Hello,

We supply loading equipment to machine-tool builders, who fit it to their own lathes and milling centres. We need a six-axis industrial arm that stands on the floor of a fenced cell, picks blanks from a tray and sets them in the chuck. We expect to take 150 a year, and can pay about €20,000 each without the cabinet.

The arm must carry 8 kg, gripper included, with the centre of gravity up to 80 mm ahead of the tool face. It must reach 1,020 mm from its vertical axis to that face. It should swing at least 150° to either side, and make a quarter turn, stretched out and fully loaded, in 1.3 s. It has to return to a place within ±0.1 mm. The machines stand close together, so with the arm straight ahead it may be no wider than 500 mm. It may weigh 90 kg at most.

Our floor plates have four M10 threads on a 300 mm square. Grippers follow ISO 9409-1-50-4-M6, and need 1 A at 24 V at the wrist. The cabinet stands apart and delivers 72, 48 and 24 V DC.

There is coolant mist and fine swarf, so IP54 please, and ISO 10218-1 applies. When power fails, the arm must hold its load. It must be possible to free a person who is caught, with the drives dead. Our fitters must be able to change any motor on site.

As we understand it, you have your own sheet-metal, turning, milling and assembly shops, and regular suppliers for forgings, castings, extrusions, gears, mouldings, printed plastics, grinding, coating and electronics.

Kind regards

## Design

## What 8 kg at full stretch asks

I plan with 11 kg for the upper arm, 4.2 for the elbow housing, 6.8 for tube and fork, and 3.3 for the wrist. The links are 400 mm (upper arm), 495 mm (forearm to wrist centre) and 65 mm (wrist centre to tool face). The shoulder lies 100 mm ahead of the vertical axis.

- Reach: the links open to 150°, so √(400² + 495² + 2·400·495·cos 30°) = 865 mm. With 100 and 65 that makes 1,030 mm.
- Wrist: 8 × 9.81 × 0.145 = 11.4 N m.
- Elbow, forearm level: load 50, wrist 16, tube and fork 20 = 86 N m.
- Swing: about 20 kg m² when stretched out and loaded.

## Keeping the heavy drives out of the arm

| Choice | Taken | What loses, and why |
|---|---|---|
| Shoulder and elbow | Drives in the turret, four-bar linkages upward | A gearbox in each joint: the shoulder then carries about 210 N m |
| Swing | Pinion between a fixed gear and a sprung counter gear | One plain gear pair: 0.08 mm of backlash at 102 mm radius is 0.8 mm at the tool |
| Wrist | Small motors in forearm and wrist | Nested shafts: they save 0.87 kg at the wrist, only 4 N m at the elbow, and add bevel stages |
| Structure | Milled plate and block | Castings: a pattern for each piece, at 150 a year |

The 210 N m is load 79, wrist 28, tube and fork 45, elbow housing 16, upper arm 21, and 20 for an elbow drive of 5.4 kg. An affordable size 80 planetary gearbox gives 130 N m, and 200 at most. The price aim rules out larger precision joint reducers.

With linkages, lever, rod, elbow tail and upper arm form a parallelogram. The forearm keeps its slope when only the shoulder moves, so the shoulder drive feels the forearm's weight only at the elbow: 22.3 × 9.81 × 0.4 + 11 × 9.81 × 0.2 = 109 N m.

## Two linkages side by side

The shoulder has two cranks of 210 mm, a forked coupler of 340 and a tail of 365 on the upper arm. The elbow has cranks of 190, a coupler of 160, a lever of 220 and the 400 mm rod. One crank of each pair is driven. The other runs on a guide spindle, which carries an encoder magnet.

A 750 W motor, a 24:30 belt and a 50:1 gearbox give 2.39 × 62.5 × 0.9 = 134 N m at a crank, of which the gearbox's 130 can be used. The linkage multiplies this by at least 1.43 at the shoulder and 0.83 at the elbow. At its flattest the shoulder coupler stands at 36° to the tail, so it carries 230 / (0.365 × sin 36°) = 1.07 kN at the shoulder's peak torque. Two bearings share it at the tail; at the cranks most of it can fall on the driven side, because the guide crank takes force only along its own line. All link pins are 15 mm and run in 6902 bearings.

| Axis | Needed, N m | Rated / peak, N m | Drive |
|---|---|---|---|
| 1 swing | 74 to accelerate | 60 / 105 | 400 W, 20:1 gearbox, 17:102 teeth |
| 2 shoulder | 109 | 180 / 230 | 750 W, linkage |
| 3 elbow | 86 | 100 / 130 | 750 W, linkage |
| 4 roll | 11.4, wrist bent | 13 / 21 | 175 W, 50:1 strain wave |
| 5 bend | 11.4 | 13 / 21 | 140 W, 50:1 right-angle gearbox, belt |
| 6 flange | 3.9 at 50 mm off axis | 7.5 / 11 | 175 W motor, 50:1 strain wave |

## A swing axis without lash

Four springs of 400 N at 78 mm radius turn the counter gear with 125 N m. That is more than the drive's peak, so both flanks of the pinion stay gripped. What remains is the gearbox's 1 arcmin, divided by six: 0.05 mm at full reach.

The turntable runs on a crossed roller bearing with a 124 mm race. The stretched arm tips it with about 220 N m, or 2 × 220 / 0.124 = 3.5 kN, against 50.9 kN static.

## A forearm that rolls

The roll shaft's bearings stand 63.5 mm apart. About 79 N m at the front one puts 79 / 0.0635 = 1.24 kN on the rear one, which is good for 9.9 kN static. The front one carries that and 0.18 kN of weight, 1.42 kN against its 6.1. The tube is 76.2 × 63.5 mm, wide enough inside for the end of the bend motor and a spare loop of cable.

## What 150 a year allows

| Pieces | Material | Process | What it asks of the shape |
|---|---|---|---|
| Cheeks, arm core, side plates, elbow housing, fork, wrist | 6061-T6 | Milled | Rounded pocket corners, few set-ups |
| Cranks, couplers, lever plates, rod | 7075-T6 | Milled | Each bearing seat open to one face |
| Drum | A356 | Sand-cast, milled | 1° and 1.5° draft, about 3 mm stock on machined faces |
| Ring gear, counter gear, pinion | 42CrMo4 | Turned, hobbed, hardened | Run-out for the hob |
| Roll shaft, tool flange, trunnions | 7075-T6 | Turned | Seats cut in one chucking |
| Forearm tube | 6061-T6 | Drawn tube, ends turned | Stock diameter |
| Shoulder shaft, pins | C45 | Turned, ground | Plain seats |
| Motor and drive plates | 6061-T6 | Laser-cut, drilled | Flat |
| Turret covers | ABS | Injection-moulded | 3 mm wall, 1.5° draft |
| Fork covers | ABS | Milled from sheet | Flat back |
| Plastic caps, motor hood, junction box | PA12 | Powder-printed | Open below |
| Motor cups | Acetal | Milled | Open below |

The drum is hollow, and from solid most of it would become chips, so it alone earns a pattern. Both turret covers are the same piece, so one aluminium mould makes 300 a year. The fork covers differ left and right, and are milled.

Motors, gearboxes, strain wave sets, brakes, belts, bearings, seals, encoder magnets and connectors are bought.

## Cables through six joints

In the drum the cables lie in a flat spiral of two turns, which closes to 2.5 and opens to 1.5 as the turret swings. Two cables leave the right cheek in a free loop to the upper arm, and one more loop crosses the elbow. From there a cable winds loosely round the roll shaft's waist and enters it by a cross hole to reach the bend motor; another goes on to the wrist through a hollow trunnion. The tool's 24 V has its own feed and core.

## Putting it together, and changing a motor

The base comes first, then the turret floor with its gears in mesh and the cables' spiral laid, then drum and left cheek. The finished arm goes in, the right cheek closes the turret, and the shoulder coupler, belts, other cables and covers follow.

- Swing motor: under the hood; a plugged hole in the drum reaches its clamp screw.
- Shoulder and elbow motors: under the turret covers.
- Roll motor: lifts out under the elbow lid, once four screws are undone through plugged holes in the tail.
- Bend motor: four M6 release the fork; the clamp screw is reached under the right fork cover.
- Flange motor: four M5 in front release the wrist's nose.

## Check against the brief

- 8 kg at 80 mm: met; every axis holds it within its rated torque.
- Reach 1,020 mm: met, 1,030.
- Swing 150° each way: met, 170°.
- Quarter turn in 1.3 s: met by calculation. 105 / 20 = 5.25 rad/s², or 300°/s², so 2·√(90/300) = 1.1 s. The driver's continuous limit of 60 N m allows one such swing every 3.4 s.
- ±0.1 mm: to be tested. The bend gearbox's 3 arcmin adds 0.06 mm of play at the tool face. The crank gearboxes' 1 arcmin adds up to 0.08 mm from the shoulder and 0.00029 × 560 / 0.83 = 0.20 mm from the elbow. Weight takes up both, except the shoulder's with the upper arm upright; the test must include that pose.
- Width 500 mm: met, 428 over covers and cap.
- Mass 90 kg: met by estimate, 78 kg with the links as estimated above.
- Floor, tool face and voltages: met; 11 mm holes on a 300 mm square, four M6 on a 50 mm circle, and only 72, 48 and 24 V drawn.
- 1 A at the wrist: met, 1.2 A, shared with the elbow's socket.
- IP54 and ISO 10218-1: to be tested.
- Holding without power: met. The wrist's brakes hold at least 0.35 × 50 = 17.5 N m against 11.4. The crank brakes hold 3 × 50 × 1.43 = 214 N m at the shoulder, against 109, and 124 at the elbow, against 86. They sit behind the motor belts, so a broken one drops nothing. The bend axis is the exception: its brake lies before the belt, and if that breaks the wrist falls to its stop. The manual therefore has this belt checked for cracks, frayed edges and slack every 1,000 running hours and renewed every 8,000, or sooner if its maker asks for it, and has the tool propped before anyone reaches under it.
- Freeing a person: met. Four buttons release the brakes from 24 V or a battery, but the arm must be held or slung before shoulder or elbow is released. In case someone skips that in haste, contacts in the cabinet that close without current short the windings of both crank motors once the arm stands; any sooner, short and brake together could pass the gearboxes' 200 N m. The brake stops a falling forearm, about 5.5 kg m² with load and motor, from 170°/s in 5.5 × 2.97 / (124 − 86) = 0.43 s, so a capacitor holds the contacts open for 2 s after a stop or a power cut. The short works only while the motors' plugs are in. A lowering test under full load has to show how fast the arm still sinks.
- Motors changed on site: met.
- €20,000: not costed. Catalogue planetary gearboxes, plate without patterns and the shared cover mould serve it.

Some weak spots stay open. The shoulder's forward end, and the corners where shoulder and elbow limit each other, have no buffer and rely on safety-rated limits in the controller. I have yet to ask the buyer whether the cabinet will provide these; if not, buffers must be added. The swing's stop post bends in a run-away and is then replaced; it is sized for 75 J, but the arm brings ½ × 20 × 2.97² = 88 J at 170°/s, so it must be made stronger. The roll stop is estimated at 6 J, but 8 kg on a bent wrist at 500°/s carries ½ × 8 × 0.145² × 8.73² = 6.4 J, and rotor and wave generator, at some 0.00002 kg m², add ½ × 0.00002 × (50 × 8.73)² = 1.9 J. The controller therefore lowers the loaded roll speed from 75° before each end, down to 90°/s over the last 15°. Load and rotor then bring 8.3 × (90/500)² = 0.3 J, and the motor's 21 N m over the stop's 0.25 rad another 5.3 J, 5.6 in all, too near an estimated 6 to pass. A driver that runs away before the stop can still overload it. The stop's buffers must be enlarged for 8.3 + 5.3 = 13.6 J before release.

design.py (build123d, millimetres) builds the pieces and their assembly, and ends with product, the parts list, where each made piece names the folder of its shop programs. Its other words: bodies: what moves as one, the first standing still; joins: how the copies of a body hold; joints: a tree, each at 0 in the pose drawn; holds_by: the pair that keeps a setting, or hand, or load; loops: pins that close a linkage; couples: gears, screws, belts and cables; springs: their two ends; cables: drawn only; order: each copy with the way it comes from, and how far; show: about six seconds of the product at work; stands: false if it is held, hung or bolted down; mounted: what a wall, door or bench holds; yearly: how many are made in a year; spec: the ratings, loads, sizes and flows of such a product; drives: what moves each axis; tools: tool points with their payload; tolerances: datums, sizes and fits that matter, by piece. Part 1 of 5:

FILE: design.py
"""Six-axis floor robot whose shoulder and elbow are moved by cranks and couplers from the turret: 8 kg, 1,020 mm."""

from contextlib import contextmanager
from functools import cache
from math import acos, asin, atan2, cos, degrees, dist, hypot, pi, radians, sin, tan

from build123d import *


# The arm points to -y. Places in the arm's plane are (y, z); widths are measured from that plane, along x.
# A link is drawn along its own X, with its Z across the robot.

# ---------------------------------------------------------------- axes and linkages
SHOULDER = (-100, 590)
UPPER_ARM, FOREARM, WRIST = 400, 495, 65
ARM_ANGLE, FOREARM_ANGLE = 78.5, 18.5  # above +y, as drawn
HUB2, HUB3 = (-100, 390), (-100, 490)  # the cranks of axes 2 and 3
CRANK2, COUPLER2, TAIL, TAIL_BEND = 210, 340, 365, 21
CRANK3, COUPLER3 = 190, 160
LEVER = 220  # lever, rod, elbow tail and upper arm make a parallelogram

# ---------------------------------------------------------------- base
BASE_R, BASE_H, EAR_H = 190, 17, 8
BOLT_SQUARE, EAR_R, DOWEL_OFFSET = 300, 12, 15  # four M10 floor bolts and dowels of 6
WELL_R, WELL_FLOOR, CHANNEL_W, CHANNEL_FLOOR = (88, 158), 5, 36, 4
RING_R, RING_WALL, RING_TOP, RING_FLAT = 178, 12, 55, 173
RING_SCREW_R, PANEL_W, PANEL_H, PANEL_T, PANEL_PITCH = 172, 84, 36, 7.94, (68, 22)
PANEL_Z, PANEL_WINDOW, BASE_SOCKETS, PANEL_TURNS = 35.5, (56, 26), [(15, 2.5), (-15, 2.5)], (-18, 18)  # two connector panels at the rear
RELEASE_TURN, RELEASE_Z, RELEASE_PITCH, RELEASED = 47, 29, 20, ("brake 1", "brake 2", "brake 3", "wrist brakes")  # a row of buttons beside them, under the turntable's rim
BUTTON_D, BUTTON_THREAD, BUTTON_TRAVEL = 9, (12, 0.75), 1.5
PEDESTAL_D, PEDESTAL_BORE, PEDESTAL_FOOT = 112, 66, 15
SLEW = (80, 165, 22)  # crossed roller bearing: bore, outside, width
SLEW_Z, SLEW_INNER_PCD, SLEW_OUTER_PCD, SLEW_RACE = 66, 97, 148, 124
MODULE, RING_TEETH, PINION_TEETH, BACKLASH = 2, 102, 17, 0.08  # the gears of axis 1
RING_GEAR_Z, RING_GEAR_FOOT, RING_GEAR_PCD, RING_GEAR_RIM = (23, 38), 4, 132, 187  # the rim's bore guides the counter gear
PINION_L, PINION_SKIRT = 20, 5
COUNTER_TOP, COUNTER_SPIGOT, COUNTER_BORE, COUNTER_LUG = 47, 3, 181, (71, 14)  # a lug: where its tip lies, and its width
SPRING_WIRE, SPRING_D, SPRING_COILS, SPRING_FREE, SPRING_L = 2.5, 12.5, 7, 35, 28  # 400 N each
SPRING_R, SPRING_Z, SPRING_TURNS = 78, 41, (45, 135, 225, 315)  # 124 N m in all, more than the drive's peak
SPRING_BLOCK, SPRING_PIN_DEPTH, KEEPER_AT, KEEPER = (58, 70, 86, 27), 9, (80, 21), (6, 16, 9.5)  # block: from, its upright from, to, half its length; shoulder screw: across, long, thread
KEEPER_PLAY = 1.1  # the counter gear can turn so far each way, so that the pinion stops it before the shoulder screws do
STOP_R, STOP_D, STOP_TOP, STOP_BUFFER_D = 152, 16, 47, 26  # a mild steel post in a soft sleeve
STOP_FLANGE, STOP_PCD, STOP_LUG = (56, 0.5, 7.5), 42, (14, 16, 38, 48)  # flange: across, from, to; lug: its tooth's width, depth, tip and root
POST_D, POST_PILOT, POST_STEM, EARTH_R, EARTH_ANGLE = 25.4, (16, 5), (12, 132), 150, 45

# ---------------------------------------------------------------- turret
DISC_Z, DISC_TOP, DRUM_TOP, DRUM_CEILING = 56, 68, 170, 155
DRUM_R, DRUM_WALL, DRUM_INSIDE, LOBE_R, CAST_STOCK = 131, 7, 86, 65, 3
TROUGH = (39, 67, -26, 159)  # where a crank tip passes: x from, x to, y to, floor
DRUM_WINDOW = (-40, -4, 139, 153)  # cable way into the cheek: y from, y to, z from, z to
DRUM_BOLT_SEAT, DRUM_DOWEL_Y = 128, -30
SPIRAL_R, SPIRAL_TURNS, SPIRAL_END, CABLE_POST = (33, 80), 2, 240, (12.7, 62)  # the cables' loop in the drum, and the post that holds its outer end
KEY_HOLE, KEY_HOLE_FACE = 12, 60.5  # in the drum's lobe, for the key that tightens the clamp hub of axis 1
CHEEK_IN, CHEEK_OUT, FOOT_HALF, LUG_R = 103, 128, 87, 33
RETAINER, RETAINER_PCD = (38.6, 63, 11), 55  # the ring that holds a shoulder bearing in its cheek: bore, outside, width
CHEEK_BOLTS = [(s * y, z) for s in (-1, 1) for y, z in ((50, 80), (25, 97), (25, 132), (50, 149))]
CHEEK_DOWELS = [(-50, 115), (50, 115)]
CHEEK_WELL_FLOOR, HUB3_SINK = 110, 1
COVER_LOW, COVER_LENGTH, COVER_ANGLE = (-48, 264), 208, 104.5
COVER_R, COVER_SIDE, COVER_H, COVER_FACE_R, COVER_WALL = 105, 55, 79, 82, 3
COVER_POST, COVER_SCREW_R, COVER_SCREW_ALONG = 50, 94, (25, 180)
BADGE_R, BADGE_H = 81, 14
HUB_D, HUB_L, HUB_FLANGE, HUB_FLANGE_T, HUB_BOLT_SQUARE = 80, 62, 88, 10, 71
OUTPUT_D, OUTPUT_PILOT, OUTPUT_PCD = 64, 20, 36
MOTOR_AT, MOTOR_FACE, MOTOR_WINDOW, WINDOW_R = (-92, 285), 166, 92, 16
MOTOR_POSTS = [(-30, 52), (30, 52), (-22, -52), (22, -52)]
CUP_R, CUP_H, CUP_SCREW_R, CUP_SCREW_PAIR, CUP_SEAT = 59, 37, 51.5, 30, 32.5
HOOD_H, HOOD_CONE, HOOD_SEAT = 88, (26, 20), 18  # the cone's height, and its radius at the top
CAP1_R, CAP1_H, CAP1_SCREW_R = 42, 36, 34
PLATE_T = 6.35
TURRET_BOARD_AT, TURRET_BOARD, TURRET_BOARD_HOLES = (-11, 305), (48, 84), (38, 46)
LOWER_PLUGS = {"supply": 12, "turret encoders": -6, "brake 2": -16}  # across the turret board, at each of its ends
UPPER_PLUGS = {"brake 3": 19.5, "elbow encoder": 10.5, "wrist": -3.5, "crank encoder": -17.5}
ARM_GLANDS = [(-24, 385), (-26, 420)]

# ---------------------------------------------------------------- links, as half widths
TAIL_HALF, FORK3_IN, FORK3_GROOVE, FORK3_OUT = 20, 22, 28.5, 31
LINK_T, CRANK3_T, LEVER_IN, CRANK2_IN, CRANK3_IN = 8, 11, 33, 43, 54  # the elbow cranks pass outside the side plates
COUPLER2_IN, COUPLER2_OUT, ROD_IN, ROD_OUT, ROD_STRAP, STRAP_FROM, ROD_WEB = 53, 63, 43, 53, 57, 212, (80, 259)
PIN_HALF, SHIM_T, SHIM_D, SPACER_D, EYE_R, EYE_BORE = 51, 3, 19, 25.4, 17, 26
PIN_FLANGE_D, PIN_FLANGE_T, PIN_FLANGE_PCD = 35, 3, 27  # on the elbow cranks' overhung pins
PIN_CONE_D, PIN_SHORT = 19, 0.3  # the shoulder cranks' pins have a sunk head; a pin ends so far short of what its cap clamps
GAUGE_HOLES, GAUGE_HOLE = (140, 180), (3.2, 6)  # in an elbow crank's rim, as angles above +y; a gauge pin in them sets the axis's zero
GROOVE_HOLES = (0.2, 0.55)  # M3, as parts of the length of each groove in the shoulder coupler
LINK_BEARING, LEVER_BEARING, HUB_BEARING = (15, 28, 7), (25, 37, 7), (25, 47, 12)  # 6902, 6805, 6005
SHOULDER_BEARING, JOINT_BEARING = HUB_BEARING, (40, 52, 7)
ROLL_BEARING, REAR_BEARING, FLANGE_BEARING, ROLL_SEAL = (50, 65, 7), (40, 62, 12), (30, 55, 10), (55, 68, 8)
SLIP, UNDER, PUSH = 0.03, 0.02, 0.01  # a pilot's play; how far under size a hole is reamed for a pressed pin; the play of a ground pin that is pushed in by hand
DOWEL_SLOT, DOWEL_DEPTH = (0.02, 0.5), {6: 8, 10: 12}  # the second dowel of a pair: its play across its slot, and each way along it; blind holes by the dowel's size
LEAD_IN, GRINDING_STOCK, CLAMP_GAP = 0.5, 0.1, 0.2  # a ring that clamps a bearing stays so far off its housing

# ---------------------------------------------------------------- upper arm
CORE_HALF, SIDE_OUT, TEAL_IN, TEAL_OUT, TEAL_BEVEL = 42, 53, 43, 70, 9
TEAL_LOW, TEAL_LOW_R, TEAL_TOP_R, TEAL_NOTCH_R, LIP_FROM, LIP_T = 58, 56, 50, 21, 73, 3
SLEEVE_D, SHAFT_COLLAR, SIDE_DOWELS = 28.5, 2, [(28, 30), (199, 0)]
SHAFT_CAP, SHOULDER_SHIM = (31, 4), (35, 0.5)  # the shims are picked so that the caps draw the cheeks 0.7 together, which preloads both bearings with 150 N
LEVER_HUB_R, LEVER_EYE_R, LEVER_BUFFER, TAIL_BUFFER = 27, 20, (16, 21), (25, 40)
LEVER_ENDS, TAIL_STOP = [(72, -38.5, 90), (55, -151.5, -90)], (-298, -74)  # buffers just beyond the ranges; the lever's: along it, its angle, the side
SIDE_SCREWS = [(-4, 46), (-45, 28), (55, 40), (112, -31)]
TEAL_BOLTS, TIE_AT, TIE_D = [(203, -28), (203, 28), (262, 0)], (303, 0), 7.938
TEAL_TOP_SCREWS, TEAL_EDGE_SCREWS = [(372, -20), (372, 20)], [(x, s * 46) for x in (75, 135) for s in (-1, 1)]
ELBOW_CAP_R, ELBOW_CAP_FROM, ELBOW_CAP_H = 43, 324, 21
ELBOW_CAP_SCREWS, ELBOW_SOCKET_AT = [(335, -27), (335, 27), (436, 0)], 356
BOX, BOX_H, BOX_SCREWS, BOX_GLANDS = (58, 114, -22, 12), 22, [(63, -3), (109, -3)], (76, 96)
BOX_PLATE_T, BOX_PLATE_SCREWS, BOX_WINDOW = 0.91, [(122, -27), (122, 27), (45, 0)], (70, 102, -14, 8)
BODY_HALF, TRUNNION_PCD, TRUNNION_PILOT = 40, 30, 18  # elbow housing and wrist body take the same trunnions
JOINT_BEARING_Z, TRUNNION_TOP, STEM_TOP = 44, 54, 78
TRUNNION_BORE, TRUNNION_BORE_TOP, TRUNNION_EXIT = 12, 72, (60, 66, 10)  # the cable's way: its exit is a slot from, to, wide
ENCODER, ENCODER_HOLES, ENCODER_PLUG, BOARD_T, AIR_GAP = (56, 22), 46, 12, 1.6, 2

# ---------------------------------------------------------------- forearm, along X from the elbow, + toward the tail
HOUSING_FRONT, FRONT_PLATE_T, FRONT_PLATE_SCREWS = -45, 10, 62
DRIVE4_BAY, DRIVE4_PIT, REAR_BEARING_X, ROLL_PASSAGE = (44, 196, 32.5, -30.5), (104, -32), 16, 62.4  # the bay's front is deeper, for the reducer
TAIL_PLUG_X, PORT_GROOVE = 212, ((26, -14), (48, -6), 10, 34)  # the groove for the tool socket's lead: from, to, wide, floor
TAIL_SPOT_FACES = (224, 218)  # round the upper and the lower plugged holes, where the drill starts
ROLL_CABLE_SLOT = (10, 6, -10, 10)  # at, from, to, wide
ROLL_STOP_X, ROLL_STOP_PIN, ROLL_STOP_PITCH, ROLL_STOP_TIPS = -17, (4, 16), 8, (25.2, 30.5)  # two pins meet the slider's tooth at 171 degrees
ROLL_BUFFER, SLIDER_PADDLE, SLIDER_TOOTH, SLIDER_PLATE, SLIDER_TRAVEL = (16, 21, 10), (24, 18), (16, 4), (30, 40, 4), 7  # along the forearm, across it, high
LID_FROM, LID_TO, LID_HALF, LID_H = -54, 207, 37, 14
LID_SCREWS = [(-36, -15), (-36, 15), (5, -26), (5, 26), (200, -22), (200, 22)]
LID_SOCKET, LID_PORT, LOOP_TURN = (55, 12), (27, 14), 38
TAIL_HOLES = [(213, 27), (185, 26), (185, 10), (156, -6), (130, -18), (137, -26)]  # M4, for cable clips
TUBE_D, TUBE_BORE, TUBE_REAR, TUBE_SPIGOT, TUBE_SEAT, TUBE_SEAT_L, TUBE_SCREW_X = 76.2, 63.5, -56, 66, 72, 32, -67
TUBE_SCREW_ANGLES, TUBE_SPIGOT_L, TUBE_SHRINK, FLANGE_SHRINK = (45, 135, 225, 315), 50, 0.06, 0.08
TUBE_FLANGE, TUBE_FLANGE_SCREWS, TUBE_FLANGE_DOWEL, TUBE_PILOT = (82, 86, 10), (66, 70), (22, 36), 4  # it lies in the fork's rear face
TUBE_PIN, TUBE_PIN_SINK = (6, 10), 1  # two cross pins secure the flange on the tube
ROLL_BORE, ROLL_BORE_END, ROLL_ENTRY, ROLL_WAIST, ROLL_COLLAR = 20, 20, -2, (38, -9, 14), 49

# ---------------------------------------------------------------- fork and wrist, along X from the wrist centre, + toward the elbow
FORK_REAR, FORK_STEP, FORK_CROTCH = 290, 252, 153
FORK_HALF_H, FORK_IN, FORK_OUT, FORK_NECK, FORK_WELL = 45, 42, 62, 47, 51
FORK_COVER_REAR, FORK_COVER_REAR_R, FORK_COVER_OUT, FORK_COVER_BEVEL, FORK_HOLLOW_R = 238, 43, 77, 8, 34
FORK_COVER_SCREWS, FORK_COVER_MID_SCREWS, BOSS_D = [(-39, 0), (222, -38.5), (222, 38.5)], [(72, -15), (72, 15)], 8.5
DRIVE5_PLATE_Z, DRIVE5_PLATE, DRIVE5_SCREWS = 44, (-37, 42, 32), [(x, s * y) for x, y in ((-32, 21), (37, 27)) for s in (-1, 1)]
BEND_STOP_R, BEND_STOP_AT, BEND_BUFFER, STOP_PLATE_R, STOP_PLATE_T = 32, 118, (10, 6), 33.3, 3.04
WRIST_TAIL, WRIST_FACE, WRIST_BAY = 135, -24, (-14, 128, 32, -39)
NOSE_R, NOSE_FRONT, NOSE_SCREWS, NOSE_SEAT = 66, 57, (56, 72), 12.5
FLANGE_D, FLANGE_T, FLANGE_PCD, FLANGE_RECESS = 63, 12, 50, (31.5, 6)  # ISO 9409-1-50-4-M6
WRIST_LID_H, WRIST_LID_HALF, WRIST_PORTS = 11, 39.5, [(-13, -18), (-13, 18)]
WRIST_LID_SCREWS = [(x, s * z) for x, z in ((-19, 33), (25, 35.5), (69, 35.5), (122, 35.5)) for s in (-1, 1)]
WRIST_CAP_R, WRIST_CAP_TO, WRIST_CAP_H, WRIST_CAP_SCREWS = 37, 64, 15, [(52, -15), (52, 15)]

# ---------------------------------------------------------------- drives
SERVO80, SERVO60, SERVO40 = (80, 90, 70, 14), (60, 70, 50, 14), (40, 46, 30, 8)  # side, bolt circle, pilot, shaft
GEARBOX_D, GEARBOX_PILOT, GEARBOX_PCD, GEARBOX_SHAFT = 60, 40, 52, 28
GEARBOX1_L, GEARBOX5_L, GEARBOX5_NECK = 80, 74, 52  # the neck of the right-angle one lies on the tube's axis
CLAMP1, CLAMP5 = (11.5, 13), (8, 13)  # the screw of a gearbox's clamp hub: off the axis, and from the motor's face
SPLINE, SPLINE_PCD, FLEXSPLINE, FLEX_BOSS, FLEX_PCD = (43.3, 60, 6.5), 54, (42.9, 21.4), (11, 27.2, 3.6), 19  # strain wave cup set of size 17
WAVE_W, WAVE_HUB, WAVE_KEY, WAVE_COLLAR = 6.2, (18.8, 11.1), (2, 4.8, 5), 10  # key: wide, its top, its keyway's top
REDUCER_SIDE, REDUCER_CORNER, REDUCER_SCREW_SQUARE, REDUCER_SPIGOT = 63, 9, 50, (45, 55, 15)  # the case round it: its spigot's bore, outside and length
SEAT_T, SEAT_RECESS, ADAPTER_T, ADAPTER_BOSS, CLAMP_RING_T = 13.4, 3, 10, (54, 7), 3.04
WRIST_MOTOR_L, WRIST_DRIVER, BEND_MOTOR_L = 87, (45, 105, 30), 125  # the driver on a wrist motor: from, to, top
DRIVE_SHAFT, KEY_W, KEY_TOP, KEYWAY_TOP = 14, 5, 9, 9.3  # DIN 6885 key
BRAKE_D, BRAKE_L, BRAKE_PCD = 87, 36.3, 72
BELT2, BELT3, BELT5 = (30, 24, 69, 15, 5), (30, 24, 109, 15, 5), (24, 24, 72, 15, 8)  # teeth of the driven pulley, the driver and the belt; width; pitch
BELT23_X, BELT5_Z = 186, 62.5
GEAR1, GEAR23, GEAR46, GEAR5 = 20, 50, 50, 50
MAGNET = (6, 3)

# ---------------------------------------------------------------- screws
PITCH = {3: 0.5, 4: 0.7, 5: 0.8, 6: 1, 8: 1.25}
CLEARANCE = {3: 3.4, 4: 4.5, 5: 5.5, 6: 6.6, 8: 9}
HEAD = {3: 5.5, 4: 7, 5: 8.5, 6: 10, 8: 13}
COUNTERBORE = {3: 6.5, 4: 8, 5: 10, 6: 11, 8: 15}

UP, DOWN = (0, 0, 1), (0, 0, -1)
PLUS_X, MINUS_X, PLUS_Y, MINUS_Y = (1, 0, 0), (-1, 0, 0), (0, 1, 0), (0, -1, 0)
HANG, STAND = (Align.CENTER, Align.CENTER, Align.MAX), (Align.CENTER, Align.CENTER, Align.MIN)
PLAN = Plane((0, 0, 0), x_dir=PLUS_X, z_dir=PLUS_Y)  # a link seen from its +Y: sketch y is the link's -Z
END = Plane.YZ  # a link seen from its +X


# ================================================================ places that follow from the sizes
def polar(centre, r, angle):
    return (centre[0] + r * cos(radians(angle)), centre[1] + r * sin(radians(angle)))


def heading(a, b):
    return degrees(atan2(b[1] - a[1], b[0] - a[0]))


def crank_angle(hub, crank, pin, coupler):
    """The angle of a crank whose coupler reaches that pin."""
    span = dist(hub, pin)
    return heading(hub, pin) - degrees(acos((span**2 + crank**2 - coupler**2) / (2 * span * crank)))


def circle_of(pcd, count, start=0):
    return [polar((0, 0), pcd / 2, start + 360 * k / count) for k in range(count)]


def corners(w, h, centre=(0, 0)):
    return [(centre[0] + sx * w / 2, centre[1] + sy * h / 2) for sx, sy in ((1, 1), (-1, 1), (-1, -1), (1, -1))]


def pitch_radii(belt):
    return [teeth * belt[4] / (2 * pi) for teeth in belt[:2]]


def journal(bearing):
    """The k5 shaft that a bearing is pressed on."""
    return bearing[0] + 0.01


def housing_bore(bearing):
    """The bore that a bearing is pressed into: N7, or K6 for a small or thin one."""
    return round(bearing[1] - (0.01 if bearing in (LINK_BEARING, JOINT_BEARING, ROLL_BEARING, REAR_BEARING) else 0.02), 2)


def belt_length(belt, span):
    r1, r2 = pitch_radii(belt)
    a = asin((r1 - r2) / span)
    return 2 * span * cos(a) + r1 * (pi + 2 * a) + r2 * (pi - 2 * a)


def belt_span(belt):
    """The distance between the pulleys at which the belt is taut."""
    span = belt[2] * belt[4] / 3
    for _ in range(30):
        span += (belt[2] * belt[4] - belt_length(belt, span)) / 2
    return round(span, 2)


def on_cover(along, forward):
    return polar(polar(COVER_LOW, along, COVER_ANGLE), forward, COVER_ANGLE + 90)


PIN_D, PIN_HOLE = LINK_BEARING[0] - PUSH, LINK_BEARING[0]
CRANK2_CAP, TAIL_FLOOR = COUPLER2_IN + 1 + LINK_BEARING[2], TAIL_HALF - 1 - LINK_BEARING[2]
ELBOW = polar(SHOULDER, UPPER_ARM, ARM_ANGLE)
WRIST_CENTRE = polar(ELBOW, -FOREARM, FOREARM_ANGLE)
LEVER_PIN, ELBOW_PIN = polar(SHOULDER, LEVER, FOREARM_ANGLE), polar(ELBOW, LEVER, FOREARM_ANGLE)
TAIL_END = polar((0, 0), TAIL, 180 + TAIL_BEND)  # on the upper arm
TAIL_PIN = polar(SHOULDER, TAIL, ARM_ANGLE + 180 + TAIL_BEND)
CRANK2_ANGLE, CRANK3_ANGLE = crank_angle(HUB2, CRANK2, TAIL_PIN, COUPLER2), crank_angle(HUB3, CRANK3, LEVER_PIN, COUPLER3)
CRANK2_PIN, CRANK3_PIN = polar(HUB2, CRANK2, CRANK2_ANGLE), polar(HUB3, CRANK3, CRANK3_ANGLE)
DRIVE1_Y, DRIVE5_X = MODULE * (RING_TEETH + PINION_TEETH) / 2, belt_span(BELT5)
LEVER_STOPS = [polar(polar((0, 0), along, angle), LEVER_HUB_R - (LEVER_HUB_R - LEVER_EYE_R) * along / LEVER + LEVER_BUFFER[0] / 2, angle + side) for along, angle, side in LEVER_ENDS]
SPAN2, SPAN3 = dist(HUB2, MOTOR_AT), dist(HUB3, MOTOR_AT)
COVER_SCREWS = [(COVER_LENGTH + COVER_SCREW_R, 0), *[(s, t * COVER_SCREW_R) for s in COVER_SCREW_ALONG for t in (-1, 1)]]
SLEW_BOLTS = circle_of(SLEW_INNER_PCD, 10, 90)[1:]  # the cables pass where a tenth would stand
FLOOR_DOWELS = corners(BOLT_SQUARE - 2 * DOWEL_OFFSET, BOLT_SQUARE) + corners(BOLT_SQUARE, BOLT_SQUARE - 2 * DOWEL_OFFSET)
STOP_POST, STOP_LUG_Y, CABLE_POST_AT = (0, -STOP_R), STOP_R + 2, polar((0, 0), SPIRAL_R[1] + 4 + CABLE_POST[0] / 2, SPIRAL_END)
STOP_SCREWS, STOP_LUG_SCREWS = circle_of(STOP_PCD, 4, 45), [(s * 22, STOP_LUG_Y) for s in (-1, 1)]
RING_SCREWS = circle_of(2 * RING_SCREW_R, 9, 170)[:-1]  # the release buttons stand where a ninth would
BUTTONS = [((k - (len(RELEASED) - 1) / 2) * RELEASE_PITCH, RELEASE_Z) for k in range(len(RELEASED))]
BLOCK_SCREWS = [polar((0, 0), RING_GEAR_PCD / 2, a) for a in (-15, 15)]
RING_GEAR_SCREWS = [polar((0, 0), RING_GEAR_PCD / 2, turn + heading((0, 0), spot)) for turn in SPRING_TURNS for spot in BLOCK_SCREWS]
BLOCK_Z = (BASE_H + RING_GEAR_FOOT, COUNTER_TOP + 0.1 - KEEPER[1])  # the counter gear has 0.1 of play under the shoulder screws' heads
KEY_HOLE_AT = (CLAMP1[0], DISC_Z + GEARBOX1_L - CLAMP1[1])
SHOULDER_IN, RETAINER_SCREWS = CHEEK_IN - CLAMP_GAP, circle_of(RETAINER_PCD, 4)
SHOULDER_OUT = SHOULDER_IN + SHOULDER_BEARING[2]
DRUM_BOLTS, DRUM_DOWELS = ([(s * (DRUM_INSIDE + CHEEK_IN) / 2, y) for s in (-1, 1) for y in row] for row in ((-68, 6, 66), (DRUM_DOWEL_Y,)))
DRIVE1_SLOTS, EARTH = corners(102, 28, (0, DRIVE1_Y)), polar((0, 0), EARTH_R, EARTH_ANGLE)
GEARBOX_SCREWS = circle_of(GEARBOX_PCD, 4, 45)
OUTPUT_DOWEL, *OUTPUT_SCREWS = circle_of(OUTPUT_PCD, 6)
TRUNNION_SCREWS, PIN_FLANGE_SCREWS = circle_of(TRUNNION_PCD, 6), circle_of(PIN_FLANGE_PCD, 3)
SPLINE_Z, ADAPTER_Z = SEAT_RECESS - SEAT_T, -SEAT_T - ADAPTER_T  # a reducer's levels, from its seat's face toward its output
FLEX_Z, REDUCER_MOTOR_Z, WAVE_Z = SPLINE_Z + FLEXSPLINE[1], ADAPTER_Z - ADAPTER_BOSS[1], SPLINE_Z - WAVE_HUB[1]
REDUCER_SCREWS, SPLINE_SCREWS, FLEX_SCREWS = corners(REDUCER_SCREW_SQUARE, REDUCER_SCREW_SQUARE), circle_of(SPLINE_PCD, 12, 15), circle_of(FLEX_PCD, 6)
REDUCER6_Z, WRIST_SHAFT_END = -WRIST_FACE - CLAMP_GAP, SPLINE_Z - REDUCER_MOTOR_Z - PIN_SHORT
FLANGE_SHOULDER = REDUCER6_Z + REDUCER_SPIGOT[2] + FLANGE_BEARING[2]
ROLL_STOP_PINS = [ROLL_STOP_X + s * ROLL_STOP_PITCH / 2 for s in (-1, 1)]
FLANGE_THREADS, (FLANGE_DOWEL, FLANGE_MARK) = circle_of(FLANGE_PCD, 4, 45), circle_of(FLANGE_PCD, 2)
ENCODER_SCREWS = [(-ENCODER_HOLES / 2, 0), (ENCODER_HOLES / 2, 0)]
CUP_SCREWS = [spot for s in (-1, 1) for spot in circle_of(2 * CUP_SCREW_R, 4, s * CUP_SCREW_PAIR / 2)]
HOOD_SCREWS, CAP1_SCREWS = circle_of(2 * CUP_SCREW_R, 4), circle_of(2 * CAP1_SCREW_R, 3, -90)


# ================================================================ sketches and features
def contour(*discs):
    """The outline that wraps discs (x, y, r), taken anticlockwise. A negative r rounds an inside corner, 0 is a sharp one."""
    pairs = list(zip(discs, discs[1:] + discs[:1]))
    normals = [heading(a, b) - degrees(acos((a[2] - b[2]) / dist(a[:2], b[:2]))) for a, b in pairs]
    edges = []
    for k, (a, b) in enumerate(pairs):
        before, after = normals[k - 1], normals[k]
        sweep = (after - before) % 360 if a[2] > 0 else -((before - after) % 360)
        if a[2]:
            edges.append(Edge.make_three_point_arc(*[polar(a, a[2], t) for t in (before, before + sweep / 2, after)]))
        edges.append(Edge.make_line(polar(a, a[2], after), polar(b, b[2], after)))
    return Face(Wire(edges))


def slab(x0, x1, y0, y1, r=0):
    return contour((x0 + r, y0 + r, r), (x1 - r, y0 + r, r), (x1 - r, y1 - r, r), (x0 + r, y1 - r, r))


def square(side, r=0, centre=(0, 0)):
    return oblong(side, side, r, centre)


def oblong(w, h, r=0, centre=(0, 0)):
    return slab(centre[0] - w / 2, centre[0] + w / 2, centre[1] - h / 2, centre[1] + h / 2, r)


def disc(centre, d):
    return Pos(*centre) * Face(Wire.make_circle(d / 2))


def slot(a, b, width):
    return contour((*a, width / 2), (*b, width / 2))


def polygon(*points):
    return Face(Wire.make_polygon(points))


def pad(face, low, high, on=Plane.XY, mode=Mode.ADD):
    return extrude(on.offset(low) * face, amount=high - low, dir=on.z_dir, mode=mode)


def pocket(face, low, high, on=Plane.XY):
    pad(face, low, high, on, Mode.SUBTRACT)


def pockets(face, inner, outer):
    """The same pocket in both sides of a link."""
    pocket(face, inner, outer)
    pocket(face, -outer, -inner)


def turned(*profile, mode=Mode.ADD):
    """A revolve about Z of corners (diameter, z); a third number chamfers that corner."""
    corner, points = [Vector(p[0] / 2, 0, p[1]) for p in profile], []
    for k, p in enumerate(profile):
        ends = (corner[k - 1], corner[(k + 1) % len(corner)])
        points += [corner[k] + (e - corner[k]).normalized() * p[2] for e in ends] if len(p) > 2 else [corner[k]]
    return revolve(polygon(*points), Axis.Z, mode=mode)


def bevel(part, size, axis=Axis.Z, end=-1):
    """Chamfers the outline of the part's last face along that axis."""
    chamfer(part.faces().sort_by(axis)[end].outer_wire().edges(), size)


def seats(level, spots, way=UP):
    """Places for holes and screws on a face that looks that way; spots are the two other coordinates, in x, y, z order."""
    k = [abs(c) for c in way].index(1)
    return [Plane((*spot[:k], level, *spot[k:]), x_dir=PLUS_Y if k == 0 else PLUS_X, z_dir=way).location for spot in spots]


def both_sides(level, spots):
    return seats(level, spots) + seats(-level, spots, DOWN)


def holes(places, d, depth):
    with Locations(*places):
        Cylinder(d / 2, depth, align=HANG, mode=Mode.SUBTRACT)


def stepped_holes(places, *profile):
    tool = turned((0, 0), *profile, (0, profile[-1][1]), mode=Mode.PRIVATE)
    with Locations(*places):
        add(tool, mode=Mode.SUBTRACT)


def tapped(places, m, depth):
    """Blind threads, with the tap drill's hole running on below them."""
    core = round(m - PITCH[m], 1)
    stepped_holes(places, (m, 0), (m, -depth), (core, -depth), (core, -depth - 2 * PITCH[m]))


def counterbored(places, m, sink, depth):
    stepped_holes(places, (COUNTERBORE[m], 0), (COUNTERBORE[m], -sink), (CLEARANCE[m], -sink), (CLEARANCE[m], -depth))


def countersunk(places, m, depth):
    stepped_holes(places, (2.24 * m, 0), (CLEARANCE[m], (CLEARANCE[m] - 2.24 * m) / 2), (CLEARANCE[m], -depth))


def bored(places, d, depth, lead_in=LEAD_IN):
    """A seat for a bearing, pilot or pin, with its lead-in."""
    stepped_holes(places, (d + 2 * lead_in, 0), (d, -lead_in), (d, -depth))


def hole_and_slot(spots, d, low, high, on=Plane.XY):
    """For two dowels: a reamed hole locates the piece, and a slot that points at it clocks the piece, so that their distance needn't match."""
    (first, second), (play, along) = spots, DOWEL_SLOT
    pocket(disc(first, d), low, high, on)
    pocket(slot(*[polar(second, s * along, heading(first, second)) for s in (-1, 1)], d + play), low, high, on)


def keyway(low, high, wide=KEY_W, top=KEYWAY_TOP):
    pocket(slab(0, top, -wide / 2, wide / 2), low, high)


def key(low, high, wide=KEY_W, top=KEY_TOP):
    pad(slab(0, top, -wide / 2, wide / 2), low, high)


def gear_outline(teeth):
    """20 degree involute teeth, the first on +X; each gear takes half the backlash."""
    r, pressure = MODULE * teeth / 2, radians(20)
    base, root, tip = r * cos(pressure), r - 1.25 * MODULE, r + MODULE
    half = lambda at: degrees((pi * MODULE - BACKLASH) / (4 * r) + tan(pressure) - pressure - tan(acos(base / at)) + acos(base / at))
    low, edges = max(base, root), []
    flank = [(at, half(at)) for at in (low, (low + tip) / 2, tip)]
    for k in range(teeth):
        point = lambda at, angle: polar((0, 0), at, 360 * k / teeth + angle)
        edges += [Edge.make_three_point_arc(*[point(at, s * a) for at, a in flank]) for s in (-1, 1)]
        edges += [Edge.make_three_point_arc(*[point(tip, s * half(tip)) for s in (-1, 0, 1)])]
        edges += [Edge.make_three_point_arc(point(low, half(low)), point(root, 180 / teeth), point(low, 360 / teeth - half(low))) if low > root else
                  Edge.make_line(point(low, half(low)), point(low, 360 / teeth - half(low)))]
    return Face(Wire(edges))


def motor_screws(frame):
    return circle_of(frame[1], 4, 45)


def mirrored(part):
    with BuildPart() as other:
        add(mirror(part, Plane.XY, mode=Mode.PRIVATE))
    return other.part


# ================================================================ base
def make_base_plate():
    tip, blend_r = hypot(BOLT_SQUARE / 2 + 5, BOLT_SQUARE / 2 + 5), 60
    ear = [(0, 0, BASE_R), (BASE_R + blend_r + 0.5, 26, -blend_r), (tip, 45, EAR_R), (BASE_R + blend_r + 0.5, 64, -blend_r)]  # as distance, angle and radius
    with BuildPart() as plate:
        pad(contour(*[(*polar((0, 0), far, angle + a), r) for a in (0, 90, 180, 270) for far, angle, r in ear]), 0, EAR_H)
        pad(disc((0, 0), 2 * BASE_R), EAR_H, BASE_H)
        holes(seats(EAR_H, corners(BOLT_SQUARE, BOLT_SQUARE)), 11, EAR_H)
        holes(seats(EAR_H, FLOOR_DOWELS), 6, EAR_H)
        inner, outer = WELL_R[0] + 10, WELL_R[1] - 10
        for a in (0, 90, 180, 270):  # wells between ribs that run to the ears
            boss, gap = ([(*STOP_POST, -30)], 21) if a == 270 else ([], 13)
            rim = [(*polar((0, 0), far, a + turn), 10) for far, turn in ((inner, -33), (outer, -37), (outer, -gap), (outer, gap), (outer, 37), (inner, 33))]
            pocket(contour(*rim[:3], *boss, *rim[3:], (0, 0, 1 - WELL_R[0])), WELL_FLOOR, BASE_H)
        bored(seats(BASE_H, [(0, 0)]), PEDESTAL_D, BASE_H - PEDESTAL_FOOT)
        bored(seats(PEDESTAL_FOOT, [(0, 0)]), POST_PILOT[0] - UNDER, POST_PILOT[1] + 0.5, 0.3)
        pocket(slab(-CHANNEL_W / 2, CHANNEL_W / 2, 14, WELL_R[0] + 22, 7), CHANNEL_FLOOR, BASE_H)
        counterbored(seats(0, SLEW_BOLTS + RING_SCREWS + [(0, 0)], DOWN), 5, 6, BASE_H)
        holes(seats(BASE_H, RING_GEAR_SCREWS), 5, BASE_H)
        holes(seats(0, [STOP_POST], DOWN), STOP_FLANGE[0] + 0.2, STOP_FLANGE[2])
        holes(seats(BASE_H, [STOP_POST]), STOP_BUFFER_D - 2, BASE_H)  # room for the post to bend
        holes([Pos(*STOP_POST) * place for place in seats(BASE_H, STOP_SCREWS)], 6, BASE_H)
        tapped(seats(BASE_H, [EARTH]), 4, 9)  # stays bare, for the earth lead
    return plate.part


def make_base_ring():
    inside, (wide, high) = 2 * (RING_R - RING_WALL), PANEL_WINDOW
    with BuildPart() as ring:
        turned((inside, BASE_H), (2 * RING_R, BASE_H), (2 * RING_R, RING_TOP), (inside + 8, RING_TOP), (inside + 8, RING_TOP - 4), (inside, RING_TOP - 4))
        for turn in (180, *PANEL_TURNS):  # flats and openings for the service cover and the connector panels
            flat = Rot(0, 0, turn) * seats(RING_FLAT, [(0, PANEL_Z)], PLUS_Y)[0]
            pocket(Rot(0, 0, turn) * slab(-50, 50, RING_FLAT, BASE_R), BASE_H, RING_TOP)
            pocket(slab(-wide / 2, wide / 2, -high / 2, high / 2, 7), -RING_WALL, 0, Plane(flat))
            holes([flat * place for place in seats(0, corners(*PANEL_PITCH))], 4, RING_WALL + 2)
        pocket(Rot(0, 0, RELEASE_TURN) * slab(-50, 50, RING_FLAT, BASE_R), BASE_H, RING_TOP)
        holes([Rot(0, 0, RELEASE_TURN) * place for place in seats(RING_FLAT, BUTTONS, PLUS_Y)], BUTTON_THREAD[0], RING_WALL + 2)
        tapped(seats(BASE_H, RING_SCREWS, DOWN), 5, 11)
    return ring.part


def panel():
    with BuildPart() as plate:
        pad(slab(-PANEL_W / 2, PANEL_W / 2, -PANEL_H / 2, PANEL_H / 2, 1), 0, PANEL_T)
        countersunk(seats(PANEL_T, corners(*PANEL_PITCH)), 4, PANEL_T)
    return plate.part


def make_service_cover():
    with BuildPart() as cover:
        add(panel())
        tapped(seats(PANEL_T, [(0, 8)]), 5, 4)  # M5, blind, for a cable clip
    return cover.part


def make_connector_panel():
    with BuildPart() as plate:
        add(panel())
        holes(seats(PANEL_T, BASE_SOCKETS), 20, PANEL_T)  # M20 x 1.5
    return plate.part


def make_pedestal():
    """Carries the inner ring of the turret's bearing."""
    d, pilot, seat = PEDESTAL_D - SLIP, SLEW[0] - SLIP, BASE_H + 24
    with BuildPart() as pedestal:
        turned((PEDESTAL_BORE, PEDESTAL_FOOT, 3), (d, PEDESTAL_FOOT, LEAD_IN), (d, seat), (d - 1, seat + 1), (d - 1, SLEW_Z, LEAD_IN), (pilot, SLEW_Z), (pilot, SLEW_Z + 6, 1), (PEDESTAL_BORE, SLEW_Z + 6, 2))
        holes(seats(SLEW_Z, SLEW_BOLTS), CLEARANCE[5], SLEW_Z - PEDESTAL_FOOT)
    return pedestal.part


def make_magnet_post():
    """Stands still in the middle of the turret: the cables are tied to it, and it holds the magnet for the encoder of axis 1."""
    top, (pilot, deep), (stem, neck) = DRUM_TOP + 3 - AIR_GAP, POST_PILOT, POST_STEM
    with BuildPart() as post:
        turned((0, PEDESTAL_FOOT - deep), (pilot, PEDESTAL_FOOT - deep, LEAD_IN), (pilot, PEDESTAL_FOOT), (POST_D, PEDESTAL_FOOT), (POST_D, neck, 2), (stem, neck), (stem, top, LEAD_IN), (0, top))
        tapped(seats(PEDESTAL_FOOT - deep, [(0, 0)], DOWN), 5, 18)
        holes(seats(top, [(0, 0)]), MAGNET[0] + 0.1, MAGNET[1])
    return post.part


def make_ring_gear(teeth=True, stock=0):
    """Stands still round the pedestal."""
    (low, top), foot, d = RING_GEAR_Z, BASE_H + RING_GEAR_FOOT, MODULE * (RING_TEETH + 2)
    bore = PEDESTAL_D - stock
    with BuildPart() as gear:
        turned((bore, BASE_H, LEAD_IN), (d - 14, BASE_H, LEAD_IN), (d - 14, low, 1), (d, low), (d, top), (RING_GEAR_RIM, top, LEAD_IN), (RING_GEAR_RIM, foot, 1), (bore, foot))
        if teeth:
            pad(gear_outline(RING_TEETH), BASE_H, top, mode=Mode.INTERSECT)
        holes(seats(foot, RING_GEAR_SCREWS), CLEARANCE[5], RING_GEAR_FOOT)
        holes(seats(foot, circle_of(RING_GEAR_PCD + 18, len(SPRING_TURNS))), 24, RING_GEAR_FOOT)
    return gear.part


def make_counter_gear(teeth=True):
    """Lies on the ring gear. Springs on its lugs turn it until the pinion's teeth are gripped on both flanks, wherever the ring runs out."""
    low, d, (tip, wide), face, r = RING_GEAR_Z[1], MODULE * (RING_TEETH + 2), COUNTER_LUG, SPRING_L / 2, 3.3
    foot, spigot = low - COUNTER_SPIGOT, RING_GEAR_RIM - 0.2
    root = lambda y: (((COUNTER_BORE / 2 - r + 0.1) ** 2 - y**2) ** 0.5, y, r)
    lug = [(0, 0, COUNTER_BORE / 2), root(face - r), (tip + 1, face + 1, -1), (tip + 1, face + wide - 1, -1), root(face + wide + r)]
    with BuildPart() as gear:
        turned((0, foot), (spigot, foot, LEAD_IN), (spigot, low), (d, low), (d, COUNTER_TOP), (0, COUNTER_TOP))
        pocket(contour(*[(*polar((0, 0), hypot(x, y), turn + heading((0, 0), (x, y))), size) for turn in SPRING_TURNS for x, y, size in lug]), foot, COUNTER_TOP)
        if teeth:
            pad(gear_outline(RING_TEETH), foot, COUNTER_TOP, mode=Mode.INTERSECT)
        holes([Rot(0, 0, turn) * seats(COUNTER_TOP, [KEEPER_AT])[0] for turn in SPRING_TURNS], KEEPER[0] + 2 * KEEPER_PLAY, COUNTER_TOP - foot)
    return gear.part


def make_spring_block():
    """Stands on the ring gear's foot and backs one spring, whose guide pin it holds."""
    (x0, x1, x2, half), (low, top) = SPRING_BLOCK, BLOCK_Z
    with BuildPart() as block:
        pad(slab(x0, x2, -half, half, 3), low, top)
        pad(slab(x1, x2, -half, -SPRING_L / 2, 3), top, COUNTER_TOP)
        holes(seats(top, BLOCK_SCREWS), CLEARANCE[5], top - low)
        holes(seats(top, [KEEPER_AT]), 5, top - low)
        holes(seats(-SPRING_L / 2, [(SPRING_R, SPRING_Z)], PLUS_Y), 6 - UNDER, SPRING_PIN_DEPTH)
    return block.part


def make_gear_spring():
    return sleeve(SPRING_D - 2 * SPRING_WIRE, SPRING_D, SPRING_L)


def make_stop_post():
    """The stop of axis 1. A run into it at full speed and load, 75 J, bends it by 20 degrees at 6 kN."""
    d, low, top = STOP_FLANGE
    with BuildPart() as post:
        turned((0, low), (d, low, LEAD_IN), (d, top), (STOP_D, top, 1.5), (STOP_D, STOP_TOP, 1), (0, STOP_TOP))
        countersunk(seats(low, STOP_SCREWS, DOWN), 6, top - low)
    return post.part


# ================================================================ turret
def make_turntable():
    thick = DISC_TOP - DISC_Z
    with BuildPart() as table:
        turned((SLEW_RACE + 10, DISC_Z), (2 * BASE_R, DISC_Z, 0.4), (2 * BASE_R, DISC_TOP, 1), (SLEW[1], DISC_TOP, LEAD_IN), (SLEW[1], SLEW_Z), (SLEW_RACE + 10, SLEW_Z))
        holes(seats(SLEW_Z, circle_of(SLEW_OUTER_PCD, 10)), 5, SLEW_Z - DISC_Z)
        holes(seats(DISC_TOP, DRUM_BOLTS), 6, thick)
        holes(seats(DISC_TOP, DRUM_DOWELS), 6 - UNDER, thick)
        pocket(slot((0, DRIVE1_Y - 0.5), (0, DRIVE1_Y + 0.5), GEARBOX_D + 1), DISC_Z, DISC_TOP)  # the gearbox slides in it to set the gears' depth
        for x, y in DRIVE1_SLOTS:
            pocket(slot((x, y - 0.5), (x, y + 0.5), CLEARANCE[5]), DISC_Z, DISC_TOP)
        countersunk(seats(DISC_TOP, STOP_LUG_SCREWS), 8, thick)
        countersunk(seats(DISC_Z, [CABLE_POST_AT], DOWN), 6, thick)
        for a in (20, 160, 200, 250, 290, 340):
            pocket(contour(*[(*polar((0, 0), far, a + turn), 10) for far, turn in ((134, -14), (151, -14), (151, 0), (151, 14), (134, 14))]), DISC_Z, DISC_Z + 7)
        holes(seats(DISC_TOP, [(s * 180, 0) for s in (-1, 1)] + [(s * 132, 122) for s in (-1, 1)]), 4, thick)  # M4, for cable clips
    return table.part

def make_turret_drive_plate():
    """Holds the gearbox of axis 1 under the turntable."""
    with BuildPart() as plate:
        pad(slab(-58, 58, -26, 26, 10), 0, PLATE_T)
        holes(seats(PLATE_T, [(0, 0)]), GEARBOX_PILOT + 0.4, PLATE_T)
        countersunk(seats(0, GEARBOX_SCREWS, DOWN), 4, PLATE_T)
        holes(seats(PLATE_T, [(x, y - DRIVE1_Y) for x, y in DRIVE1_SLOTS]), 5, PLATE_T)
    return plate.part


def make_turret_pinion(teeth=True, stock=0):
    """It spans ring gear and counter gear. The gearbox's shaft ends on z = 0, and the end disc lies in the skirt."""
    with BuildPart() as pinion:
        pad(gear_outline(PINION_TEETH) if teeth else disc((0, 0), MODULE * (PINION_TEETH + 2)), -PINION_SKIRT, PINION_L)
        bored(seats(PINION_L, [(0, 0)]), DRIVE_SHAFT - UNDER - stock, PINION_L)
        holes(seats(0, [(0, 0)]), SHIM_D + 1, PINION_SKIRT)
        keyway(0, PINION_L)
    return pinion.part


def make_stop_lug():
    """Hangs under the turntable and meets the stop post's sleeve at 172 degrees."""
    wide, deep, tip, root = STOP_LUG
    with BuildPart() as lug:
        pad(slot(*STOP_LUG_SCREWS, deep), root, DISC_Z)
        pad(slab(-wide / 2, wide / 2, STOP_LUG_Y - deep / 2, STOP_LUG_Y + deep / 2), tip, root)
        holes(seats(DISC_Z, STOP_LUG_SCREWS), 8, DISC_Z - root)
    return lug.part


def make_cable_post():
    """The outer end of the cables' loop is tied to it."""
    d, high = CABLE_POST
    with BuildPart() as post:
        turned((0, 0), (d, 0, LEAD_IN), (d, high, 1), (0, high))
        tapped(seats(0, [(0, 0)], DOWN), 6, 12)
    return post.part


@cache
def drum_forms():
    """The casting's outside, with draft and with stock on its foot, top and flats, and the room that its core leaves."""
    foot, side, inside = DISC_TOP - CAST_STOCK, CHEEK_IN + CAST_STOCK + 1.5 - 10, DRUM_INSIDE - 10
    outer = contour((0, 0, DRUM_R), (side, -74, 10), (side, 70, 10), (0, DRIVE1_Y, LOBE_R), (-side, 70, 10), (-side, -74, 10))
    inner = contour((0, 0, DRUM_R - DRUM_WALL), (inside, -86, 10), (inside, 72, 10), (0, DRIVE1_Y, LOBE_R - 6), (-inside, 72, 10), (-inside, -86, 10))
    with BuildPart() as room:
        extrude(Plane.XY.offset(foot) * inner, amount=DRUM_CEILING - foot, dir=UP, taper=1.5)
        fillet(room.faces().sort_by(Axis.Z)[-1].edges(), 4)
    with BuildPart() as outside:
        extrude(Plane.XY.offset(foot) * outer, amount=DRUM_TOP + CAST_STOCK - foot, dir=UP, taper=1)
    return outside.part, room.part


def make_drum():
    (x0, x1, y1, floor), (outside, room) = TROUGH, drum_forms()
    with BuildPart() as drum:
        add(outside)
        add(room, mode=Mode.SUBTRACT)
        pad(slab(-CHEEK_IN, CHEEK_IN, -BASE_R, BASE_R), DISC_TOP, DRUM_TOP, mode=Mode.INTERSECT)
        counterbored(seats(DRUM_TOP, DRUM_BOLTS), 6, DRUM_TOP - DRUM_BOLT_SEAT, DRUM_TOP - DISC_TOP)
        hole_and_slot(DRUM_DOWELS, 6, DISC_TOP, DISC_TOP + DOWEL_DEPTH[6])
        for s, way in ((1, PLUS_X), (-1, MINUS_X)):
            pocket(slab(*sorted((s * x0, s * x1)), -BASE_R, y1, 7), floor, DRUM_TOP)
            holes(seats(s * CHEEK_IN, CHEEK_BOLTS, way), 8, 23)
            hole_and_slot(CHEEK_DOWELS, 10, *sorted((s * (CHEEK_IN - DOWEL_DEPTH[10]), s * CHEEK_IN)), END)
            pocket(slab(*DRUM_WINDOW, 5), *sorted((s * (DRUM_INSIDE - 4), s * CHEEK_IN)), END)
        pocket(square(MOTOR_WINDOW - 2, WINDOW_R, (0, DRIVE1_Y)), DRUM_CEILING - 5, DRUM_TOP)
        holes(seats(DRUM_TOP, [(0, 0), (0, 27)]), 16, DRUM_TOP - DRUM_CEILING)
        holes(seats(DRUM_TOP, DRIVE1_SLOTS), 7, DRUM_TOP - DRUM_CEILING + 5)  # under the hood: a long key reaches the screws that set the gears' mesh
        stepped_holes(seats(DRIVE1_Y + LOBE_R, [KEY_HOLE_AT], PLUS_Y), (KEY_HOLE + 5, 0), (KEY_HOLE + 5, KEY_HOLE_FACE - LOBE_R), (KEY_HOLE, KEY_HOLE_FACE - LOBE_R), (KEY_HOLE, -12))
        tapped(seats(DRUM_TOP, [(x, DRIVE1_Y + y) for x, y in HOOD_SCREWS] + [(-20, -107), (20, -107)]), 4, 9)  # the front two are for cable clips
        tapped(seats(DRUM_TOP, CAP1_SCREWS + ENCODER_SCREWS), 3, 8)
    return drum.part


def cheek(glands):
    """The left cheek, drawn in (y, z) with Z across the robot."""
    top, thick = on_cover(COVER_LENGTH, 0), CHEEK_OUT - CHEEK_IN
    y0, y1, z0, _ = DRUM_WINDOW
    with BuildPart() as plate:
        pad(contour((-FOOT_HALF, DISC_TOP, 0), (FOOT_HALF, DISC_TOP, 0), (FOOT_HALF - 20, 190, 20), (*top, COVER_R), (-54, 581, 14),
                    (*SHOULDER, LUG_R), (-212, 602, -70), (*top, COVER_R), (*COVER_LOW, COVER_R), (-FOOT_HALF - 24, 150, -24)), CHEEK_IN, CHEEK_OUT)
        countersunk(seats(CHEEK_OUT, CHEEK_BOLTS), 8, thick)
        holes(seats(CHEEK_OUT, CHEEK_DOWELS), 10 - UNDER, thick)
        bored(seats(CHEEK_IN, [SHOULDER], DOWN), SHOULDER_BEARING[1], SHOULDER_OUT - CHEEK_IN)
        holes(seats(CHEEK_IN, [SHOULDER], DOWN), 40, SHOULDER_BEARING[2] + SHAFT_CAP[1] + 1.5)
        countersunk([Pos(*SHOULDER) * place for place in seats(CHEEK_OUT, RETAINER_SCREWS)], 4, thick)
        tapped(seats(CHEEK_IN, [(-31, 194)], DOWN), 3, 3.5)
        tapped(seats(CHEEK_OUT, [(-56, 582)]), 8, 16)  # for a DIN 580 lifting eye, whose ring clears the cover
        pocket(slab(HUB3[0] - 46, HUB3[0] + 46, HUB3[1] - 46, HUB3[1] + 46, 13), CHEEK_OUT - HUB3_SINK, CHEEK_OUT)
        for hub, face in ((HUB2, CHEEK_OUT), (HUB3, CHEEK_OUT - HUB3_SINK)):
            bored(seats(face, [hub]), HUB_D, thick)
            tapped(seats(face, corners(HUB_BOLT_SQUARE, HUB_BOLT_SQUARE, hub)), 6, 13)
        pocket(square(MOTOR_WINDOW - 2, WINDOW_R, MOTOR_AT), CHEEK_IN, CHEEK_OUT)
        tapped(seats(CHEEK_OUT, [(MOTOR_AT[0] + y, MOTOR_AT[1] + z) for y, z in MOTOR_POSTS]), 5, 12)
        tapped(seats(CHEEK_OUT, [on_cover(*p) for p in COVER_SCREWS]), 4, 10)
        way = [(y0 + 7, 172, 7), (y1 - 15, 173, 7), (22, 225, 12), (30, 268, 12), (*on_cover(*COVER_SCREWS[3]), -10), (y0 + 10, 516, 10)]  # for cables and board
        boss = [(y0 + 10, MOTOR_AT[1] + 32, 10), *[(*polar(MOTOR_AT, CUP_SCREW_R, s * CUP_SCREW_PAIR / 2), -6) for s in (1, -1)], (y0 + 10, MOTOR_AT[1] - 32, 10)]
        pocket(contour(*way), CHEEK_WELL_FLOOR + 7, CHEEK_OUT)
        pocket(contour(*way, *boss), CHEEK_WELL_FLOOR, CHEEK_OUT)
        for well in (contour((-108, 210, 10), (-60, 180, 10), (-64, 210, 10)), contour((-182, 440, 12), (-163, 432, 10), (-163, 515, 10), (-184, 480, 12))):
            pocket(well, CHEEK_WELL_FLOOR, CHEEK_OUT)
        tapped(seats(CHEEK_IN, [(MOTOR_AT[0] + y, MOTOR_AT[1] + z) for y, z in CUP_SCREWS], DOWN), 4, 8.6)
        pocket(slab(y0, y1, z0 + 2, DRUM_TOP - 1, 5), CHEEK_IN, CHEEK_OUT - 4)  # cable way from the drum, clear of a countersink
        holes(seats(CHEEK_OUT, [TAIL_PIN]), 22, thick)  # the tail's pin goes in here
        if glands:
            holes(seats(CHEEK_WELL_FLOOR, ARM_GLANDS), 12, CHEEK_WELL_FLOOR - CHEEK_IN)
            holes(seats(CHEEK_WELL_FLOOR, corners(*TURRET_BOARD_HOLES, TURRET_BOARD_AT)), 3, CHEEK_WELL_FLOOR - CHEEK_IN)
    return plate.part


def make_left_cheek():
    return cheek(glands=False)


def make_right_cheek():
    return mirrored(cheek(glands=True))


def make_motor_plate():
    """Carries a crank's motor on four posts."""
    with BuildPart() as plate:
        pad(contour((36, -36, 7), (36, 54, 7), (0, 105, -46), (-36, 54, 7), (-36, -36, 7), (-24, -55, 7), (24, -55, 7)), 0, PLATE_T)
        holes(seats(PLATE_T, [(0, 0)]), SERVO80[2] + 0.4, PLATE_T)
        holes(seats(PLATE_T, motor_screws(SERVO80)), 5, PLATE_T)
        for x, y in MOTOR_POSTS:
            pocket(slot((x, y - 2), (x, y + 1), CLEARANCE[5]), 0, PLATE_T)
    return plate.part


def make_motor_cup():
    with BuildPart() as cup:
        turned((0, 0), (2 * CUP_R, 0), (2 * CUP_R, CUP_H, 3), (0, CUP_H))
        pocket(contour(*[(*polar((0, 0), CUP_R - 8.7, a + t), 7) for a in (45, 135, 225, 315) for t in (-4, 4)]), 0, 20)
        pocket(square(MOTOR_WINDOW - 3, 28), 0, CUP_H - 2.5)
        counterbored(seats(CUP_H, CUP_SCREWS), 4, CUP_H - CUP_SEAT, CUP_H)
    return cup.part


def make_motor_hood():
    """Covers the motor of axis 1 and its plug."""
    wall, (cone, top) = 2.5, HOOD_CONE
    with BuildPart() as room:
        turned((0, 0), (2 * (CUP_R - wall), 0), (2 * (CUP_R - wall), HOOD_H - cone - 1.4), (2 * top - 1.4, HOOD_H - wall), (0, HOOD_H - wall))
        for spot in HOOD_SCREWS:
            pocket(disc(spot, 12), 0, HOOD_H)
    with BuildPart() as hood:
        turned((0, 0), (2 * CUP_R, 0), (2 * CUP_R, HOOD_H - cone), (2 * top, HOOD_H), (0, HOOD_H))
        add(room.part, mode=Mode.SUBTRACT)
        counterbored(seats(HOOD_H, HOOD_SCREWS), 4, HOOD_H - HOOD_SEAT, HOOD_H)
    return hood.part


def make_centre_cap():
    with BuildPart() as cap:
        turned((2 * CAP1_R - 6, 0), (2 * CAP1_R + 2, 0), (2 * CAP1_R + 2, 9, 1), (2 * CAP1_R - 2, 9), (2 * CAP1_R - 2, 11), (2 * CAP1_R, 11), (2 * CAP1_R, CAP1_H, 3), (0, CAP1_H),
               (0, CAP1_H - 2.5), (2 * CAP1_R - 6, CAP1_H - 2.5, 2))
        for spot in CAP1_SCREWS:
            pad(disc(spot, 11), 0, CAP1_H - 1)
        counterbored(seats(CAP1_H, CAP1_SCREWS), 3, CAP1_H - 10, CAP1_H)
    return cap.part


def oval(*profile):
    """A solid with the turret cover's outline, from half a section (r, z)."""
    with BuildPart() as solid:
        half = polygon(*[(0, r, z) for r, z in profile])
        revolve(half, Axis.Z, 180)
        revolve(Pos(COVER_LENGTH, 0) * Rot(0, 0, 180) * half, Axis((COVER_LENGTH, 0, 0), UP), 180)
        extrude([half, Rot(0, 0, 180) * half], amount=COVER_LENGTH, dir=PLUS_X)
    return solid.part


def recess(a, b, width, floor, r):
    with BuildPart() as steel:
        extrude(Plane.XY.offset(floor) * slot(a, b, width), amount=COVER_H, dir=UP, taper=-1)
        fillet(steel.edges().group_by(Axis.Z)[0], r)
    return steel.part


@cache
def cover_forms():
    """The turret cover's outside with its screw recesses, and the room inside it with the recesses' walls."""
    lean, w = COVER_SIDE * tan(radians(1.5)), COVER_WALL
    recesses = [(spot, (spot[0] + 30, 0) if spot[1] == 0 else (spot[0], spot[1] * 1.3)) for spot in COVER_SCREWS]
    with BuildPart() as outside:
        add(oval((0, 0), (COVER_R, 0), (COVER_R - lean, COVER_SIDE), (COVER_FACE_R, COVER_H), (0, COVER_H)))
        add([recess(*ends, 10, COVER_POST + w, 1) for ends in recesses], mode=Mode.SUBTRACT)
    with BuildPart() as room:
        add(oval((0, 0), (COVER_R - w, 0), (COVER_R - lean - w, COVER_SIDE - 1.2), (COVER_FACE_R - 1.2, COVER_H - w), (0, COVER_H - w)))
        fillet(room.edges().filter_by_position(Axis.Z, COVER_SIDE - w, COVER_H).filter_by(Plane.XY), 3)
        add([recess(*ends, 15, COVER_POST, 2) for ends in recesses], mode=Mode.SUBTRACT)
        fillet(room.edges(Select.NEW), 1.2)
    return outside.part, room.part


def make_turret_cover():
    outside, room = cover_forms()
    with BuildPart() as cover:
        add(outside)
        add(room, mode=Mode.SUBTRACT)
        holes(seats(COVER_POST + COVER_WALL, COVER_SCREWS), CLEARANCE[4], COVER_WALL)
    return cover.part
